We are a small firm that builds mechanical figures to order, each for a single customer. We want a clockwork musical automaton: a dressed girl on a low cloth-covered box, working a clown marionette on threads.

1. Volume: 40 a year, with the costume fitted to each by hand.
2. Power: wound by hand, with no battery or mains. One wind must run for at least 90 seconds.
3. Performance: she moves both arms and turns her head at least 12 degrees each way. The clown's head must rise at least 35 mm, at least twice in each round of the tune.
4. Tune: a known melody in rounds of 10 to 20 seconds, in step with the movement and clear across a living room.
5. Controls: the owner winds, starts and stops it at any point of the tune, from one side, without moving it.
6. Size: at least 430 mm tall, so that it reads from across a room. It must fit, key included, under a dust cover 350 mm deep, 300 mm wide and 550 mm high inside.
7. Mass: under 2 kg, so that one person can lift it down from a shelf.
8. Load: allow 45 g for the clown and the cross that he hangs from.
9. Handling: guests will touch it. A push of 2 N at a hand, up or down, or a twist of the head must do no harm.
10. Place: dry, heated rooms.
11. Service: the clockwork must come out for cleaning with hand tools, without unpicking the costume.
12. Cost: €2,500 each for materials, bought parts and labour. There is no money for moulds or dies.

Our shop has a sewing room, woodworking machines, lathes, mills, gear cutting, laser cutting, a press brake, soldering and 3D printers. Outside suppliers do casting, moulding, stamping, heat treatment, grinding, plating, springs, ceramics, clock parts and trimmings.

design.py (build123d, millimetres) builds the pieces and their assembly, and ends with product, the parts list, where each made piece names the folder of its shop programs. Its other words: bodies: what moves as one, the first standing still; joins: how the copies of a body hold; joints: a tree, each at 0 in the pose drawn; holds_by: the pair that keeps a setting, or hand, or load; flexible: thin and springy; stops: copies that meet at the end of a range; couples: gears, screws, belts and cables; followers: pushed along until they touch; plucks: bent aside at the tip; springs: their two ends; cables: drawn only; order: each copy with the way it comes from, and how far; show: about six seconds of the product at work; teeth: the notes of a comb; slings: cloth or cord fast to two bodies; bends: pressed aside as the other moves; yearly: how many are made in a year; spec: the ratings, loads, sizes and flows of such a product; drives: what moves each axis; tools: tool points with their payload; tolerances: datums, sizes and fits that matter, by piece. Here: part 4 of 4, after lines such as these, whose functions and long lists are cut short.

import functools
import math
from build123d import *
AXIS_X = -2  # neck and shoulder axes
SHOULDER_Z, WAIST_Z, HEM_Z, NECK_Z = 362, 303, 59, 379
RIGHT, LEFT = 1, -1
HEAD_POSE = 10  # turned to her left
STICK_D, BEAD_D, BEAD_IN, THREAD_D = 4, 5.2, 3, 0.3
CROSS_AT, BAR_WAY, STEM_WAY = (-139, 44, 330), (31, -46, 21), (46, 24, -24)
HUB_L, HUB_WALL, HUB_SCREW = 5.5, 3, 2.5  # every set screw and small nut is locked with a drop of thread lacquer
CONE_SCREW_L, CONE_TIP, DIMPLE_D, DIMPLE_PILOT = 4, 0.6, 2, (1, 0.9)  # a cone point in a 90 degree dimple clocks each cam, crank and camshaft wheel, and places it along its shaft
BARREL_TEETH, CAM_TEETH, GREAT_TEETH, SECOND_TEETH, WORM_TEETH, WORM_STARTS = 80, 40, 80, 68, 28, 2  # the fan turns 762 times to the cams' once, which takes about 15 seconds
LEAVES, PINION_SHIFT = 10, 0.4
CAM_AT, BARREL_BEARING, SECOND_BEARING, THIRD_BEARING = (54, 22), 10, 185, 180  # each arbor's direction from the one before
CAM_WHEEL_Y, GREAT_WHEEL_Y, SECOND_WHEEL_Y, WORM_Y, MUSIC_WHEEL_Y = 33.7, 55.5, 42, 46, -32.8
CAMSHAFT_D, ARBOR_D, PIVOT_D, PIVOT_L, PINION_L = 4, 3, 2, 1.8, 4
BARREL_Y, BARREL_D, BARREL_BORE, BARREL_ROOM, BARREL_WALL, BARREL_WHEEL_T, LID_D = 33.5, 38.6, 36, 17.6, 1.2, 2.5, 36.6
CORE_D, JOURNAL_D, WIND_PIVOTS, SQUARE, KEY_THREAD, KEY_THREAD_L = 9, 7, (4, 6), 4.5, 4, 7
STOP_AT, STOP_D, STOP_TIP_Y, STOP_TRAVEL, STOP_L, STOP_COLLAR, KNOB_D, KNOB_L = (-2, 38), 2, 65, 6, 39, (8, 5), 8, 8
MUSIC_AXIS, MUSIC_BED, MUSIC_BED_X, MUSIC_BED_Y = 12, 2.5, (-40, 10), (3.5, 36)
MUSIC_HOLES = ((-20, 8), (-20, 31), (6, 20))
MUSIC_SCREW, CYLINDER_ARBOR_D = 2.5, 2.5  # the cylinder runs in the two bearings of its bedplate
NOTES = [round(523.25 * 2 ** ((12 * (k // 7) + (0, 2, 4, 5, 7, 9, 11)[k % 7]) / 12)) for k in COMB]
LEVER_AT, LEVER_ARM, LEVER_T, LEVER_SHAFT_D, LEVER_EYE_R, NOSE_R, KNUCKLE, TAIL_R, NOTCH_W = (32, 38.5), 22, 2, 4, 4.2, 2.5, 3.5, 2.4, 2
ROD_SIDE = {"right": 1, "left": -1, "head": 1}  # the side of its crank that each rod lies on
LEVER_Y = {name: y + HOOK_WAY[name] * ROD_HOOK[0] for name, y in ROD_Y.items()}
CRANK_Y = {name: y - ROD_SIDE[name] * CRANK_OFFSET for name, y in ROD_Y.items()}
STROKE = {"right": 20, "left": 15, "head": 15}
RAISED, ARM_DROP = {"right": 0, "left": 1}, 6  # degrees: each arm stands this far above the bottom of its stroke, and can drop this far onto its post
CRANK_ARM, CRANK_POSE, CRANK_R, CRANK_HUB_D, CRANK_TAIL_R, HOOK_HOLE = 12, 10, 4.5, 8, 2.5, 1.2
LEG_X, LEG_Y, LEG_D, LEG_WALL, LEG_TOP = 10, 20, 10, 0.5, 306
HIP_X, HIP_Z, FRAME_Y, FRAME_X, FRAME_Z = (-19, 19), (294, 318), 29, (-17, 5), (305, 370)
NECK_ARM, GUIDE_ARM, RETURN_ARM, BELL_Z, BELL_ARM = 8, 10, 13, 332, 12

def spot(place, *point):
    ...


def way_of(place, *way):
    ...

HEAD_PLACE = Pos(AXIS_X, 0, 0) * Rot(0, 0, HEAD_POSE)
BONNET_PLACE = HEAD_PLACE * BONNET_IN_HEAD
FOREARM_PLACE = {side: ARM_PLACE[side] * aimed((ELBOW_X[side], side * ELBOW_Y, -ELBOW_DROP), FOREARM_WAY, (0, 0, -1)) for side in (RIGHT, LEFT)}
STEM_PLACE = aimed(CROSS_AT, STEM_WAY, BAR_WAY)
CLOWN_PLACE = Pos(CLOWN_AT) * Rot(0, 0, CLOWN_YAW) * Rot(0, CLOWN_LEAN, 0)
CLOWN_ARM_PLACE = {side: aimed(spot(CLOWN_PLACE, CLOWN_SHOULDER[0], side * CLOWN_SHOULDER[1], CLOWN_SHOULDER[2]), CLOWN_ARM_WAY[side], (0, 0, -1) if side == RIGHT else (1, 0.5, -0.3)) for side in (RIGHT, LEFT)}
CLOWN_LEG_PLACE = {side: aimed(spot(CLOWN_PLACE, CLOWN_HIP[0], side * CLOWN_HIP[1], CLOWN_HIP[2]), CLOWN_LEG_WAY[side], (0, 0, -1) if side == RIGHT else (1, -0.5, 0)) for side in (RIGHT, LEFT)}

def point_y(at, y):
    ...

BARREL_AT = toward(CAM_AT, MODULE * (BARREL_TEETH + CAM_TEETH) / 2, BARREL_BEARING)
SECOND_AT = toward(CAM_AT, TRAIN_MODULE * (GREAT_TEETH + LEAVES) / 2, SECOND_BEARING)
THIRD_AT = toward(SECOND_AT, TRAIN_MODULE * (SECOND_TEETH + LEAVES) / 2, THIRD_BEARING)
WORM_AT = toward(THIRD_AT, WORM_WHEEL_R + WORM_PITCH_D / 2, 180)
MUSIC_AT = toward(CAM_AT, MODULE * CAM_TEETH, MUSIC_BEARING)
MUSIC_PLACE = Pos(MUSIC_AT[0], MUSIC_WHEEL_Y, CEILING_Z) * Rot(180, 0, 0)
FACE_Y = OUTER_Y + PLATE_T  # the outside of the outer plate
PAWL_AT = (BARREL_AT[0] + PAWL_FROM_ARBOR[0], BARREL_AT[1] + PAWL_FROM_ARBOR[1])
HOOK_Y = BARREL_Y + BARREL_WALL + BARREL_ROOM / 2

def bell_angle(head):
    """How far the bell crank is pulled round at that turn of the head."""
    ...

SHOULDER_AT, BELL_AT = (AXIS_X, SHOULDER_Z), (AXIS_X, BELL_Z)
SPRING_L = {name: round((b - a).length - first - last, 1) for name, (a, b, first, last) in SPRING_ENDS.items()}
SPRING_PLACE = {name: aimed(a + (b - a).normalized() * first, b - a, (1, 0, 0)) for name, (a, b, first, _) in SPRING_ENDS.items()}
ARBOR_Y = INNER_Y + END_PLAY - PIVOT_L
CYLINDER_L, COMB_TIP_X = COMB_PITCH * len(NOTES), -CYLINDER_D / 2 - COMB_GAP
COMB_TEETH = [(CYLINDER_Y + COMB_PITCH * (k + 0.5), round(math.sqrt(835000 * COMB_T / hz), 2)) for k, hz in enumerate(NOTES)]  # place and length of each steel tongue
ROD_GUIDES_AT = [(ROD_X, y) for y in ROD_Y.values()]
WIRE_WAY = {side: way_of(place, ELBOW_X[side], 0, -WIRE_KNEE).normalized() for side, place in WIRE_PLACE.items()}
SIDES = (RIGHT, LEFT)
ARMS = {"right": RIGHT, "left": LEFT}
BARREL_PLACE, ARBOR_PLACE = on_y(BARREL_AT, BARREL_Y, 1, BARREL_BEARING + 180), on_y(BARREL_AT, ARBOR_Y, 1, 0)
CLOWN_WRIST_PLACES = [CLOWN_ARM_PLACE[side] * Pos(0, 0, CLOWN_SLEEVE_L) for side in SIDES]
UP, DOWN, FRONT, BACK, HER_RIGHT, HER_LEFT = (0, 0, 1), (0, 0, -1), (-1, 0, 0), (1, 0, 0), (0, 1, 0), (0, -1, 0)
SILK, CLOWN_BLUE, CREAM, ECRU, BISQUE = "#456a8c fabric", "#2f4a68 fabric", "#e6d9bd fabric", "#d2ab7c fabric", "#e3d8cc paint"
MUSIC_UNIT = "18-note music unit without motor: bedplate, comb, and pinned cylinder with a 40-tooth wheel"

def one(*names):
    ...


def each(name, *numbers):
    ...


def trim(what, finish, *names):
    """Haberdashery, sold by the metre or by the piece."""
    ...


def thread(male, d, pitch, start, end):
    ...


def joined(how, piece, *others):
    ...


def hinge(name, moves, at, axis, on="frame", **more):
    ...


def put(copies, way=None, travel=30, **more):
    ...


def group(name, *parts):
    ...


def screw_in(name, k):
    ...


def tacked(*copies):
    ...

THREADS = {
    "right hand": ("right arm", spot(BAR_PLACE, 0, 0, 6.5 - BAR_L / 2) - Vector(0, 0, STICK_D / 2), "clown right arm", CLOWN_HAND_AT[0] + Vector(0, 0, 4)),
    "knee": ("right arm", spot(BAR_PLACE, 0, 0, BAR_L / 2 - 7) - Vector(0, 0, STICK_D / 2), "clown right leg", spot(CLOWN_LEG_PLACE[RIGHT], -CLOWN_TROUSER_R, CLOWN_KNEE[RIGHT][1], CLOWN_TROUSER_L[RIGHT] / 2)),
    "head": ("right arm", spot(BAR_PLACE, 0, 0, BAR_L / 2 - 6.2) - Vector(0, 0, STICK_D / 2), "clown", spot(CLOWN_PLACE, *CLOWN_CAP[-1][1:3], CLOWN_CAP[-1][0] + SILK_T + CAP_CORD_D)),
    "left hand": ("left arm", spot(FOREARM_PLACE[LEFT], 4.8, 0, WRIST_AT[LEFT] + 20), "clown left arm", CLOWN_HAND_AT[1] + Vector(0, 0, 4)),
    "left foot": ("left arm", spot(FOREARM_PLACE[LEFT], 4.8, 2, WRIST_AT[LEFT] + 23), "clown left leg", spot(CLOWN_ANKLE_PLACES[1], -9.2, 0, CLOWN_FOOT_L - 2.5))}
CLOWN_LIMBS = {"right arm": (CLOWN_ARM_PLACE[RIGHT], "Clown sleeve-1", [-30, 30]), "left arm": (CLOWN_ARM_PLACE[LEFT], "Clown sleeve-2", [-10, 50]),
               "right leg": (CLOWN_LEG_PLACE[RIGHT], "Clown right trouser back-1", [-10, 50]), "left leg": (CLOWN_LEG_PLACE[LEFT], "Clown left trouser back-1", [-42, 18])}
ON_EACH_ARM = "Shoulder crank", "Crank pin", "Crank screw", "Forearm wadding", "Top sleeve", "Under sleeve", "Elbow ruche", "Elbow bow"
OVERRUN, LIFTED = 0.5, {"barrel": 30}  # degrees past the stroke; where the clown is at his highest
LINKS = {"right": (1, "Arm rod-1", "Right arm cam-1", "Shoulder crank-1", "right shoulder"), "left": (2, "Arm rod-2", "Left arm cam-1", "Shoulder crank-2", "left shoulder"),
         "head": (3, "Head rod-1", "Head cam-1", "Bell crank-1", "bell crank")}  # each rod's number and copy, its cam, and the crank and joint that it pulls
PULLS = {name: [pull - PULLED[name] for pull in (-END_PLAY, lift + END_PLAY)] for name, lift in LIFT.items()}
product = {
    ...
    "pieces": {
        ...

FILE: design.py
        **{name: {"bought": what, "material": "porcelain", "finish": finish, "grams": grams} for name, what, finish, grams in (
            ("Head", "bisque doll's head, 54 wide, open crown and open mouth, painted and fired", "#dccfc2 paint", 76), ("Right hand", "bisque doll's right hand, 25 long, closed to hold a stick", BISQUE, 11),
            ("Left hand", "bisque doll's left hand, 25 long, closed", BISQUE, 10.5), ("Clown head", "porcelain doll's head, 22 wide, painted and fired", BISQUE, 9.5),
            ("Clown hand", "porcelain doll's forearm, 32 long", BISQUE, 4), ("Clown foot", "porcelain doll's lower leg, 23 long", BISQUE, 3.4))},
        **trim("ribbon rosette, 14 across", CREAM, "Rosette"),
        **trim("gathered cotton lace", CREAM, "Right lapel", "Left lapel", "Right shoulder lace", "Left shoulder lace", "Collar", "Clown upper ruff", "Clown lower ruff"),
        **trim("gathered ecru lace", ECRU, "Inner frill", "Brim frill", "Crown frill"),
        "Wig": {"bought": "mohair doll's wig, size 7", "material": "fabric", "finish": "#261c1a fabric", "grams": 30},
        "Eye": {"bought": "glass doll's eye, 10 across", "material": "glass", "finish": "#3a4048 glass", "grams": 1.2},
        "Mainspring": {"bought": "clock mainspring 17 x 0.35 x 1300, hole ends, 0.56 N m wound", "material": "spring steel", "finish": "blackened steel", "flexible": True, "grams": 61},
        "Foot bush": {"bought": "clock pivot bush, bore 1, 3 across, 2 high, bronze", "material": "phosphor bronze", "finish": "bronze", "grams": 0.1},
        **{name: {"bought": "cone-point set screw M2.5x4, ISO 4027", "material": "steel", "finish": "blackened steel", "grams": 0.1, "threads": [thread(True, HUB_SCREW, 0.45, (0, 0, 0), (0, 0, (HUB_SCREW - CONE_TIP) / 2 - CONE_SCREW_L))]}
           for name in ("Hub screw", "Crank screw")},
        "Music bedplate": {"bought": MUSIC_UNIT, "material": "zinc", "finish": "zinc steel", "threads": [thread(False, MUSIC_SCREW, 0.45, (*at, 0), (*at, MUSIC_BED)) for at in MUSIC_HOLES]},
        "Music comb": {"bought": MUSIC_UNIT, "material": "spring steel", "finish": "steel"},
        "Music cylinder": {"bought": MUSIC_UNIT, "material": "brass", "finish": "brass", "grams": 14},
        "Leg nut": {"bought": "thin panel nut M10x1, hexagon 14, 3 thick, brass", "material": "brass", "finish": "brass", "grams": 2.5, "threads": [thread(False, LEG_D, 1, (0, 0, 0), (0, 0, 3))]},
        **{name: {"bought": size} for name, size in (
            ("Bottom screw", "WOOD 2x12"), ("Pillar screw", "ISO7045 M2.5x5"), ("Thrust washer", "ISO7089 M4"), ("Ratchet clip", "DIN6799 4"), ("Neck ring", "ORING 4x2"),
            ("Motor screw", "ISO7045 M3x8"), ("Motor washer", "ISO7089 M3"), ("Clinch nut", "CLINCH M3"), ("Music screw", "ISO7045 M2.5x8"), ("Music washer", "ISO7089 M2.5"),
            ("Pivot screw", "ISO7045 M2x6"), ("Small screw", "ISO7045 M2x4"), ("Small nut", "ISO4032 M2"), ("Set screw", "ISO4026 M2.5x3"), ("Rod screw", "ISO4026 M2x2"),
            ("Leg washer", "ISO7089 M10"), ("Hip screw", "TAPPING 2.9x13"), ("Post screw", "ISO7045 M2.5x5"),
            ("Steady pin", "ISO2338 2x4"), ("Hip dowel", "ISO2338 2x8"), ("Crank pin", "ISO2338 2x8"), ("Guide pin", "ISO2338 2x24"), ("Bell pin", "ISO2338 2x22"), ("Cross pin", "ISO2338 1x8"))}},
    "bodies": {
        "frame": one("Top board"),
        "arbor": one("Barrel arbor", "Arbor hook", "Ratchet", "Ratchet clip", "Key stem", "Key bow"),
        "barrel": one("Barrel", "Barrel lid", "Barrel hook", "Mainspring"),  # the spring's inner end stays with the arbor
        "pawl": one("Pawl"),
        "camshaft": [*one("Camshaft", "Great wheel", "Right arm cam", "Left arm cam", "Head cam"), *each("Cam wheel", 1, 2), *each("Hub screw", 1, 2, 3, 4, 5, 6)],
        "second arbor": [*one("Second pinion", "Second wheel"), "Set screw-1"],
        "third arbor": [*one("Third pinion", "Worm wheel"), "Set screw-2"],
        "fly": [*one("Worm", "Fan hub"), *each("Fan blade", 1, 2)],
        "stop rod": [*one("Stop rod", "Stop knob", "Stop collar"), "Set screw-3"],
        "cylinder": one("Music cylinder"),
        **{f"{name} lever": [f"Cam lever-{k}"] for name, (k, *_) in LINKS.items()},
        **{f"{name} rod": [rod, f"Rod end-{k}", f"Rod screw-{k}"] for name, (k, rod, *_) in LINKS.items()},
        "right arm": [*one("Right shoulder shaft", "Right arm wire", "Right arm wadding", "Right puff", "Right hand", "Cross stem", "Cross bar", "Cross pin"), *(f"{name}-1" for name in ON_EACH_ARM)],
        "left arm": [*one("Left shoulder shaft", "Left arm wire", "Left arm wadding", "Left puff", "Left hand"), *(f"{name}-2" for name in ON_EACH_ARM)],
        "bell crank": [*one("Bell crank", "Bell pin"), "Crank pin-3"],
        "head": [*one("Neck spindle", "Neck ring", "Neck crank", "Neck fork", "Guide pin", "Neck plug", "Head", "Mouth lining", "Pate", "Wig", "Bonnet crown", "Inner frill", "Brim frill", "Crown frill", "Bonnet cord"), *each("Eye", 1, 2), "Crank screw-3"],
        "clown": [*one("Clown body", "Clown suit front", "Clown suit back", "Clown head", "Clown cap", "Clown cap band", "Clown cap cord", "Clown upper ruff", "Clown lower ruff", "Clown sash"), *each("Clown bobble", 1, 2)],
        **{f"clown {name} arm": [*each("Clown sleeve", k, k + 2), *(f"Clown {piece}-{k}" for piece in ("arm wadding", "hand", "cuff"))] for k, name in enumerate(ARMS, 1)},
        **{f"clown {name} leg": [*(f"Clown {name} {piece}-1" for piece in ("trouser front", "trouser back", "leg wadding")), *(f"Clown {piece}-{k}" for piece in ("ankle band", "foot", "sole"))] for k, name in enumerate(ARMS, 1)}},
    "joins": [
        *joined("glue", "Top board-1", *one("Left wall", "Right wall", "Top cloth"), *each("End wall", 1, 2), *each("Corner block", 1, 2, 3, 4)),
        *joined("glue", "Side cloth-1", *one("Left wall", "Right wall", "Braid")),
        ["Barrel lid-1", "Barrel-1", "press"], ["Barrel hook-1", "Barrel-1", "stake"], ["Arbor hook-1", "Barrel arbor-1", "press"], ["Ratchet clip-1", "Barrel arbor-1", "snap"], ["Key bow-1", "Key stem-1", "solder"], *joined("solder", "Fan hub-1", *each("Fan blade", 1, 2)),
        *joined("press", "Outer plate-1", *each("Clinch nut", 1, 2)), *joined("press", "Cam plate-1", *each("Clinch nut", 3, 4)),
        *joined("press", "Worm bracket-1", "Foot bush-1", *each("Steady pin", 1, 2)), ["Lever shaft-1", "Inner plate-1", "press"], *joined("press", "Shoulder frame-1", *each("Hip dowel", 1, 2, 3, 4)),
        ["Worm bush-1", "Worm bracket-1", "glue"], ["Fan hub-1", "Worm-1", "glue"], ["Stop knob-1", "Stop rod-1", "glue"],  # retaining compound, which heat lets go
        *[[f"Leg tube-{k}", f"Leg foot-{k}", "solder"] for k in (1, 2)], *joined("glue", "Hip block-1", *each("Leg tube", 1, 2), *one("Torso front", "Torso back")), ["Torso front-1", "Torso back-1", "glue"],
        ["Neck tube-1", "Shoulder frame-1", "solder"], *joined("solder", "Neck crank-1", *one("Guide pin", "Neck fork")), ["Bell pin-1", "Bell crank-1", "solder"],
        *[[f"Crank pin-{k}", crank, "solder"] for k, _, _, crank, _ in LINKS.values()],
        *joined("press", "Neck ring-1", *one("Neck spindle", "Neck plug")),  # only the squeezed rubber grips, and it slips at about 0.04 N m

        *[join for k, name in enumerate(("Right", "Left"), 1) for join in (
            [f"{name} arm wire-1", f"{name} shoulder shaft-1", "solder"], *joined("glue", f"{name} arm wire-1", f"Forearm wadding-{k}", *one(f"{name} hand", f"{name} arm wadding")),
            *joined("glue", f"{name} hand-1", f"Top sleeve-{k}", f"Under sleeve-{k}"), *joined("sew", f"Top sleeve-{k}", f"Under sleeve-{k}", f"{name} puff-1", f"Elbow ruche-{k}", f"Elbow bow-{k}"),
            *joined("sew", f"{name} stay-1", *one("Bodice front", "Bodice back", f"{name} puff")), *joined("sew", "Bodice front-1", f"Rosette-{k}", *one(f"{name} lapel", f"{name} piping", f"{name} shoulder lace")),
            *joined("sew", "Skirt front-1", f"Skirt bow-{k}", *one(f"{name} inner tail", f"{name} outer tail")))],
        *[join for k, name in enumerate(ARMS, 1) for join in (
            *joined("glue", f"Clown hand-{k}", f"Clown arm wadding-{k}", *each("Clown sleeve", k, k + 2)), *joined("sew", f"Clown sleeve-{k}", f"Clown sleeve-{k + 2}", f"Clown cuff-{k}"),
            *joined("glue", f"Clown foot-{k}", f"Clown sole-{k}", *one(f"Clown {name} leg wadding", f"Clown {name} trouser front", f"Clown {name} trouser back")),
            *joined("sew", f"Clown {name} trouser front-1", f"Clown {name} trouser back-1", f"Clown ankle band-{k}"), [f"Clown bobble-{k}", "Clown cap band-1", "sew"])],
        *joined("glue", "Torso front-1", *one("Petticoat", "Bodice front")), ["Petticoat-1", "Torso back-1", "glue"],
        *joined("sew", "Bodice front-1", *one("Bodice back", "Skirt front", "Waist cord", "Collar")), ["Skirt back-1", "Bodice back-1", "sew"],
        *joined("sew", "Skirt front-1", *one("Skirt back", "Upper lace row", "Lower lace row", "Hem band")),
        *joined("glue", "Head-1", *one("Neck plug", "Mouth lining", "Pate"), *each("Eye", 1, 2)), ["Wig-1", "Pate-1", "glue"], ["Bonnet crown-1", "Wig-1", "glue"],
        *joined("sew", "Bonnet crown-1", *one("Inner frill", "Brim frill", "Crown frill", "Bonnet cord")),
        *joined("glue", "Cross stem-1", *one("Right hand", "Cross pin")), ["Cross bar-1", "Cross pin-1", "glue"],
        *joined("glue", "Clown head-1", *one("Clown body", "Clown cap")), *joined("sew", "Clown cap-1", *one("Clown cap band", "Clown cap cord")), ["Clown upper ruff-1", "Clown head-1", "tie"],
        *joined("glue", "Clown body-1", *one("Clown suit front", "Clown suit back")), *joined("sew", "Clown suit front-1", *one("Clown suit back", "Clown lower ruff", "Clown sash")),
        *joined("sew", "Clown suit back-1", *(copy for _, copy, _ in CLOWN_LIMBS.values()))],
    "joints": [
        hinge("wind", "arbor", point_y(BARREL_AT, FACE_Y), HER_LEFT, holds_by=one("Pawl", "Ratchet")),
        hinge("pawl", "pawl", point_y(PAWL_AT, FACE_Y), HER_RIGHT, range=[0, 10]),
        hinge("barrel", "barrel", point_y(BARREL_AT, HOOK_Y), HER_LEFT),
        hinge("camshaft", "camshaft", point_y(CAM_AT, 0), HER_RIGHT),
        hinge("second arbor", "second arbor", point_y(SECOND_AT, WORM_Y), HER_LEFT),
        hinge("third arbor", "third arbor", point_y(THIRD_AT, WORM_Y), HER_RIGHT),
        hinge("fly", "fly", point_y(WORM_AT, WORM_Y), DOWN),
        hinge("cylinder", "cylinder", point_y(MUSIC_AT, MUSIC_WHEEL_Y), HER_LEFT),
        {"name": "stop", "type": "slide", "on": "frame", "moves": "stop rod", "at": point_y(STOP_AT, FACE_Y), "axis": HER_LEFT, "range": [0, STOP_TRAVEL], "holds_by": ["Click spring-2", "Stop rod-1"]},
        *[hinge(f"{name} lever", f"{name} lever", point_y(LEVER_AT, LEVER_Y[name]), HER_LEFT, range=[math.degrees(pull / LEVER_ARM) for pull in PULLS[name]]) for name in LINKS],
        # Each rod end can shift its arm's stroke down to the post.
        *[hinge(f"{name} shoulder", f"{name} arm", point_y(SHOULDER_AT, side * FRAME_Y), HER_RIGHT, range=[-ARM_DROP, STROKE[name] - RAISED[name] + OVERRUN]) for name, side in ARMS.items()],
        hinge("bell crank", "bell crank", point_y(BELL_AT, CRANK_Y["head"]), HER_RIGHT, range=[bell_angle(way * (STROKE["head"] + OVERRUN)) - bell_angle(HEAD_POSE) for way in (-1, 1)]),
        # Each rod also sways by 0.2 with its crank pin
        *[{"name": f"{name} rod", "type": "slide", "on": "frame", "moves": f"{name} rod", "at": (*at, HIP_Z[1]), "axis": DOWN, "range": PULLS[name]} for name, at in zip(LINKS, ROD_GUIDES_AT)],
        hinge("neck", "head", (AXIS_X, 0, FRAME_Z[1]), UP, range=[way * (STROKE["head"] + OVERRUN) - HEAD_POSE for way in (-1, 1)]),
        hinge("clown", "clown", THREADS["head"][1], HER_LEFT, on="right arm", slack=True),
        *[hinge(f"clown {name}", f"clown {name}", place.position, way_of(place, *UP).cross(Vector(UP)).normalized(), on="clown", range=swing, after=LIFTED, flexes=copy) for name, (place, copy, swing) in CLOWN_LIMBS.items()]],
    "stops": [{"joint": "stop", "at": 0, "between": one("Stop collar", "Right wall")}, {"joint": "stop", "at": STOP_TRAVEL, "between": one("Stop knob", "Side cloth")},
              *[{"joint": f"{name} shoulder", "at": -ARM_DROP, "between": [f"Shoulder crank-{k}", f"Post-{k}"]} for k, name in enumerate(ARMS, 1)]],
    "couples": [
        {"follows": "camshaft", "drive": "barrel", "ratio": BARREL_TEETH / CAM_TEETH, "between": one("Cam wheel", "Barrel")},
        {"follows": "second arbor", "drive": "camshaft", "ratio": GREAT_TEETH / LEAVES, "between": one("Second pinion", "Great wheel")},
        {"follows": "third arbor", "drive": "second arbor", "ratio": SECOND_TEETH / LEAVES, "between": one("Third pinion", "Second wheel")},
        {"follows": "fly", "drive": "third arbor", "ratio": WORM_TEETH / WORM_STARTS, "between": one("Worm", "Worm wheel")},
        {"follows": "cylinder", "drive": "camshaft", "ratio": 1, "between": ["Music cylinder-1", "Cam wheel-2"]},
        # Threads only pull, and the ratios from here on are means over the stroke
        *[{"follows": f"{name} rod", "drive": f"{name} lever", "ratio": math.radians(LEVER_ARM), "between": [rod, f"Cam lever-{k}"]} for name, (k, rod, *_) in LINKS.items()],
        *[{"follows": joint, "drive": f"{name} rod", "ratio": math.degrees(1 / CRANK_ARM), "between": [f"Crank pin-{k}", f"Rod end-{k}"]} for name, (k, *_, joint) in LINKS.items()],
        {"follows": "neck", "drive": "bell crank", "ratio": BELL_ARM / NECK_ARM, "between": one("Neck fork", "Bell pin")},
        {"follows": "clown", "drive": "right shoulder", "ratio": 0.85, "cable": True},
        {"follows": "clown right arm", "drive": "right shoulder", "ratio": 0.7, "cable": True},
        {"follows": "clown left arm", "drive": "left shoulder", "ratio": 2.1, "cable": True},
        {"follows": "clown left leg", "drive": "left shoulder", "ratio": 1.2, "cable": True}],
    "followers": [*[{"joint": f"{name} lever", "between": [f"Cam lever-{k}", cam], "toward": -1} for name, (k, _, cam, *_) in LINKS.items()],
                  {"joint": "pawl", "between": one("Pawl", "Ratchet"), "toward": -1}],
    "slings": [[f"{name.title()} puff-1", "frame", f"{name} arm"] for name in ARMS],
    "plucks": [one("Music comb", "Music cylinder")],
    "teeth": [{"note_hz": hz, "root": spot(MUSIC_PLACE, COMB_TIP_X - length, y, MUSIC_AXIS), "tip": spot(MUSIC_PLACE, COMB_TIP_X, y, MUSIC_AXIS)} for hz, (y, length) in zip(NOTES, COMB_TEETH)],
    "bends": [["Click spring-1", "Pawl-1"]],
    "springs": [{"copy": copy, "from": ["frame", spot(SPRING_PLACE[name], 0, 0, 0)], "to": [body, spot(SPRING_PLACE[name], 0, 0, SPRING_L[name])]}
                for name, copy, body in (("left", "Arm spring-1", "left arm"), ("head", "Neck spring-1", "head"))]
    + [{"copy": "Mainspring-1", "from": ["arbor", spot(ARBOR_PLACE, CORE_D / 2, 0, HOOK_Y - ARBOR_Y)], "to": ["barrel", spot(BARREL_PLACE, BARREL_BORE / 2, 0, HOOK_Y - BARREL_Y)]}],
    # The drive is the mainspring, between the barrel and the arbor that the pawl holds to the outer plate; rated is what it gives after two minutes
    "drives": [{"joint": "barrel", "by": one("Outer plate", "Barrel"), "rated": 0.32, "peak": 0.56, "speed": 12}],
    "tools": [{"on": "Cross stem-1", "at": CROSS_AT, "payload_kg": 0.045}],  # the clown and cross themselves: she carries nothing more
    # The mainspring is the only supply: there are no leads, boards or sensors. The stop rod halts the fan, and with it the whole train.
    "cables": [{"d": THREAD_D, "finish": "#8a8478 thread", "through": [[top, start, (end - start).normalized()], [foot, end, (end - start).normalized()]]} for top, start, foot, end in THREADS.values()],
    "order": [
        put("Top board-1"), put("End wall-1", FRONT), put("End wall-2", BACK), put("Left wall-1", HER_LEFT), put("Right wall-1", HER_RIGHT), put(each("Corner block", 1, 2, 3, 4), DOWN, 60),
        put("Side cloth-1", UP, 70), put("Top cloth-1", UP, 10), put("Braid-1", UP, 20),
        *[step for k in (1, 2) for step in (group(f"leg {k}", put(f"Leg foot-{k}"), put(f"Leg tube-{k}", UP, 15)), put(f"@leg {k}", UP, 20), put(f"Leg washer-{k}", DOWN, 55), put(f"Leg nut-{k}", DOWN, 55))],
        group("arbor", put("Barrel arbor-1"), put("Arbor hook-1", way_of(ARBOR_PLACE, *BACK), 12)),
        group("barrel", put("Barrel-1"), put("Barrel hook-1", path=[way_of(BARREL_PLACE, -5, 0, 0), (0, 15, 0)]), put("@arbor", HER_RIGHT), put("Mainspring-1", in_place="wound"), put("Barrel lid-1", HER_RIGHT, 40)),
        group("second", put("Second pinion-1"), put("Second wheel-1", HER_LEFT, 20), screw_in("Set screw", 1)),
        group("third", put("Third pinion-1"), put("Worm wheel-1", HER_RIGHT), screw_in("Set screw", 2)),
        group("fan", put("Fan hub-1"), put("Fan blade-1", HER_LEFT, 5), put("Fan blade-2", HER_RIGHT, 5)),
        group("governor", put("Worm bracket-1"), put("Foot bush-1", DOWN, 5), put("Worm-1", UP, 35), put("Worm bush-1", UP, 25), put("@fan", UP, 20)),
        group("camshaft", put("Camshaft-1"), put("Cam wheel-1", HER_RIGHT, 40), screw_in("Hub screw", 1)),
        group("inner plate", put("Inner plate-1"), put(each("Long pillar", 1, 2), HER_LEFT, 5), put(each("Pillar screw", 5, 6), HER_RIGHT, 8)),
        group("outer plate", put("Outer plate-1"), put(each("Clinch nut", 1, 2), DOWN, 5), put("End plate-1", HER_LEFT, 10), put("Pawl-1", HER_RIGHT, 15), put("Pawl bush-1", HER_RIGHT, 10),
              put(each("Click spacer", 1, 2), HER_RIGHT, 5), put(each("Click spring", 1, 2), HER_RIGHT, 10), put([*each("Pivot screw", 1, 3, 4), *each("Small screw", 3, 4)], HER_RIGHT, 8), put(each("Small nut", 1, 2, 3, 4, 5), HER_LEFT, 5)),
        group("cam plate", put("Cam plate-1"), put(each("Clinch nut", 3, 4), DOWN, 5)),
        group("motor", put("@inner plate"), put("@camshaft", HER_RIGHT, 110), put("@barrel", HER_RIGHT, 40), put("@second", HER_RIGHT, 40), put("@third", path=[(0, PIVOT_L, 0), (-20, 0, 0), (0, 40, 0)]),
              put("@governor", FRONT, 45), put(each("Small screw", 1, 2), HER_LEFT, 6), put(each("Steady pin", 1, 2), HER_LEFT, 6), put("Great wheel-1", HER_RIGHT), screw_in("Hub screw", 3),
              put(each("Pillar", 1, 2, 3, 4), HER_RIGHT, 40), put(each("Pillar screw", 1, 2, 3, 4), HER_LEFT, 8), put("@outer plate", HER_RIGHT), put(each("Pillar screw", 7, 8, 9, 10), HER_RIGHT, 8), put("Ratchet-1", HER_RIGHT, 15), put("Ratchet clip-1", UP, 10),
              *[step for k, cam in enumerate(one("Right arm cam", "Left arm cam", "Head cam"), 4) for step in (put(cam, HER_LEFT, 80), screw_in("Hub screw", k))],
              group("levers", put("Lever shaft-1"), put("Cam lever-1", HER_RIGHT), put("Long spacer-1", HER_RIGHT), put("Cam lever-2", HER_LEFT), put("Short spacer-1", HER_LEFT), put("Cam lever-3", HER_LEFT), put("Short spacer-2", HER_LEFT)),
              put("@levers", path=[(0, -1.7, 0), (0, 0, 30)]), put("@cam plate", HER_LEFT, 20), put(each("Pillar screw", 11, 12), HER_LEFT, 8), put("Thrust washer-1", HER_LEFT, 15), put("Cam wheel-2", HER_LEFT, 15), screw_in("Hub screw", 2)),
        put("@motor", DOWN, 60), put(each("Motor washer", 1, 2, 3, 4), UP, 10), put(each("Motor screw", 1, 2, 3, 4), UP, 15),
        # The music unit is slid in its slots onto a strip of paper between the two wheels, and tightened; the strip is then wound out.
        group("music", put(one("Music bedplate", "Music comb", "Music cylinder"))), put("@music", path=[(0, -11, 0), (0, 0, -60)]), put(each("Music washer", 1, 2, 3), UP, 10), put(each("Music screw", 1, 2, 3), UP, 15),
        group("key", put("Key stem-1"), put("Key bow-1", HER_RIGHT, 20)), put("@key", HER_RIGHT, 35),
        group("stop rod", put("Stop rod-1"), put("Stop knob-1", HER_RIGHT, 10)), put("Stop collar-1", DOWN, 50), put("@stop rod", HER_RIGHT, 40), screw_in("Set screw", 3),
        put("Petticoat-1", UP, 240), put("Hip block-1", UP, 20),
        group("neck crank", put("Neck crank-1"), put("Neck fork-1", UP, 12), put("Guide pin-1", UP)),
        group("bell crank", put("Bell crank-1"), put("Bell pin-1", HER_RIGHT, 25), put("Crank pin-3", HER_RIGHT, 10), put("Bell bush-1", HER_RIGHT, 10)),
        *[group(f"{name} crank", put(f"Shoulder crank-{k}"), put(f"Crank pin-{k}", (0, side, 0), 10)) for k, (name, side) in enumerate(ARMS.items(), 1)],
        *[group(f"{name} shoulder", put(f"{name.title()} shoulder shaft-1"), put(f"{name.title()} arm wire-1", WIRE_WAY[side], 15)) for k, (name, side) in enumerate(ARMS.items(), 1)],
        group("shoulders", put("Shoulder frame-1"), put("Neck tube-1", DOWN, 80), put(each("Post", 1, 2, 3), FRONT), put("Post screw-1", HER_RIGHT, 8), put(each("Post screw", 2, 3), HER_LEFT, 8),
              put("@neck crank", DOWN, 80), put("Neck spindle-1", UP, 35), screw_in("Crank screw", 3), put("Bell spacer-1", BACK), put("@bell crank", DOWN, 60), put("Pivot screw-2", HER_LEFT, 12),
              *[step for k, (name, side) in enumerate(ARMS.items(), 1) for step in (put(f"@{name} crank", BACK), put(f"@{name} shoulder", (0, side, 0), 35), screw_in("Crank screw", k))],
              put("Arm spring-1", FRONT), put("Neck spring-1", FRONT)),
        put("@shoulders", UP, 30), *[put(each("Hip dowel", 2 * k - 1, 2 * k), (0, side, 0), 10) for k, side in enumerate(SIDES, 1)], put("Hip screw-1", HER_RIGHT, 15), put("Hip screw-2", HER_LEFT, 15),
        *[put(f"Rod end-{k}", (0, ROD_SIDE[name], 0), 6.5) for name, (k, *_) in LINKS.items()], *[put(rod, DOWN, SHOULDER_Z) for _, rod, *_ in LINKS.values()], put(each("Rod screw", 1, 2, 3), BACK, 5),
        put("Torso front-1", path=[(-25, 0, 0), (0, 0, 100)]), put("Torso back-1", BACK, 50),
        put("Skirt front-1", FRONT, 130), put("Skirt back-1", BACK, 130), put("Bodice front-1", FRONT, 50), put("Bodice back-1", BACK, 50),
        *[step for k, (name, side) in enumerate((("Right", RIGHT), ("Left", LEFT)), 1) for step in (
            put(f"{name} stay-1", (0, side, 0), 40), put(f"{name} arm wadding-1", (0, side, 0), 30), put(f"Forearm wadding-{k}", way_of(FOREARM_PLACE[side], *UP), 65), put(f"{name} hand-1", way_of(FOREARM_PLACE[side], *UP), 40),
            put(f"Top sleeve-{k}", way_of(FOREARM_PLACE[side], *FRONT), 15), put(f"Under sleeve-{k}", way_of(FOREARM_PLACE[side], *BACK), 15), put(f"{name} puff-1", (0, side, 0), 40),
            *tacked(*one(f"{name} lapel", f"{name} piping", f"{name} shoulder lace"), f"Rosette-{k}", f"Elbow ruche-{k}", f"Elbow bow-{k}"))],
        *tacked(*one("Upper lace row", "Lower lace row", "Hem band", "Waist cord", "Collar", "Right outer tail", "Right inner tail", "Left inner tail", "Left outer tail"), *each("Skirt bow", 1, 2)),
        put("Neck ring-1", UP, 10),
        group("bonnet", put("Bonnet crown-1"), *tacked(*one("Inner frill", "Brim frill", "Crown frill", "Bonnet cord"))),
        group("head", put("Head-1"), put(each("Eye", 1, 2), path=[way_of(HEAD_PLACE, 18, 0, 0), (0, 0, 45)]), put("Mouth lining-1", path=[way_of(HEAD_PLACE, 22, 0, 0), (0, 0, 65)]), put("Pate-1", UP, 10), put("Neck plug-1", DOWN, 15)),
        put("@head", UP, 20), put("Wig-1", UP, 130), put("@bonnet", way_of(BONNET_PLACE, *UP), 80),
        group("cross", put("Cross stem-1"), put("Cross pin-1", way_of(STEM_PLACE, *HER_RIGHT), 10), put("Cross bar-1", way_of(STEM_PLACE, *HER_RIGHT), 10)), put("@cross", way_of(STEM_PLACE, *DOWN), 40),
        *[group(f"clown arm {k}", put(f"Clown hand-{k}"), put(f"Clown arm wadding-{k}", way_of(place, *DOWN), 10), put(f"Clown sleeve-{k}", way_of(place, *BACK), 10), put(f"Clown sleeve-{k + 2}", way_of(place, *FRONT), 10),
                *tacked(f"Clown cuff-{k}")) for k, place in enumerate(CLOWN_WRIST_PLACES, 1)],
        *[group(f"clown leg {k}", put(f"Clown foot-{k}"), put(f"Clown sole-{k}", way_of(CLOWN_LEG_PLACE[side], *UP), 10), put(f"Clown {name} leg wadding-1", way_of(CLOWN_LEG_PLACE[side], *DOWN), 10),
                *[put(f"Clown {name} trouser {half}-1", way_of(CLOWN_LEG_PLACE[side], *way), 15) for half, way in (("front", FRONT), ("back", BACK))], *tacked(f"Clown ankle band-{k}")) for k, (name, side) in enumerate(ARMS.items(), 1)],
        group("clown", put("Clown body-1"), put("Clown suit front-1", way_of(CLOWN_PLACE, *FRONT), 15), put("Clown suit back-1", way_of(CLOWN_PLACE, *BACK), 15), put("Clown head-1", way_of(CLOWN_PLACE, *UP), 10), put("Clown cap-1", way_of(CLOWN_PLACE, *UP), 20),
              *[put(f"@clown {limb} {k}", way_of(places[side], *UP), 20) for limb, places in (("arm", CLOWN_ARM_PLACE), ("leg", CLOWN_LEG_PLACE)) for k, side in enumerate(SIDES, 1)],
              *tacked(*one("Clown cap band", "Clown cap cord", "Clown lower ruff", "Clown upper ruff", "Clown sash")), put(each("Clown bobble", 1, 2), way_of(CLOWN_PLACE, *UP), 30)),
        put("@clown", (-0.3, 0, 1), 60),
        put("Bottom cover-1", DOWN, 10), put(each("Bottom screw", 1, 2, 3, 4), DOWN, 15)],
    # The steady pins' holes are drilled and reamed through plate and bracket, screwed together with the worm's mesh set; the two stay a pair.
    "tolerances": {"together": [["Inner plate", "Worm bracket"]]},
    "show": [{"move": {"barrel": 15 * k}, "seconds": 0.5, "steady": True} for k in range(1, 13)],
    "spec": {"grams": 1300,
             "work": [{"drive": "barrel", "by": "spring", "out": "right shoulder", "travel": STROKE["right"], "newtons": 75, "rated": 320}]},  # the mainspring after two minutes, in N mm
}
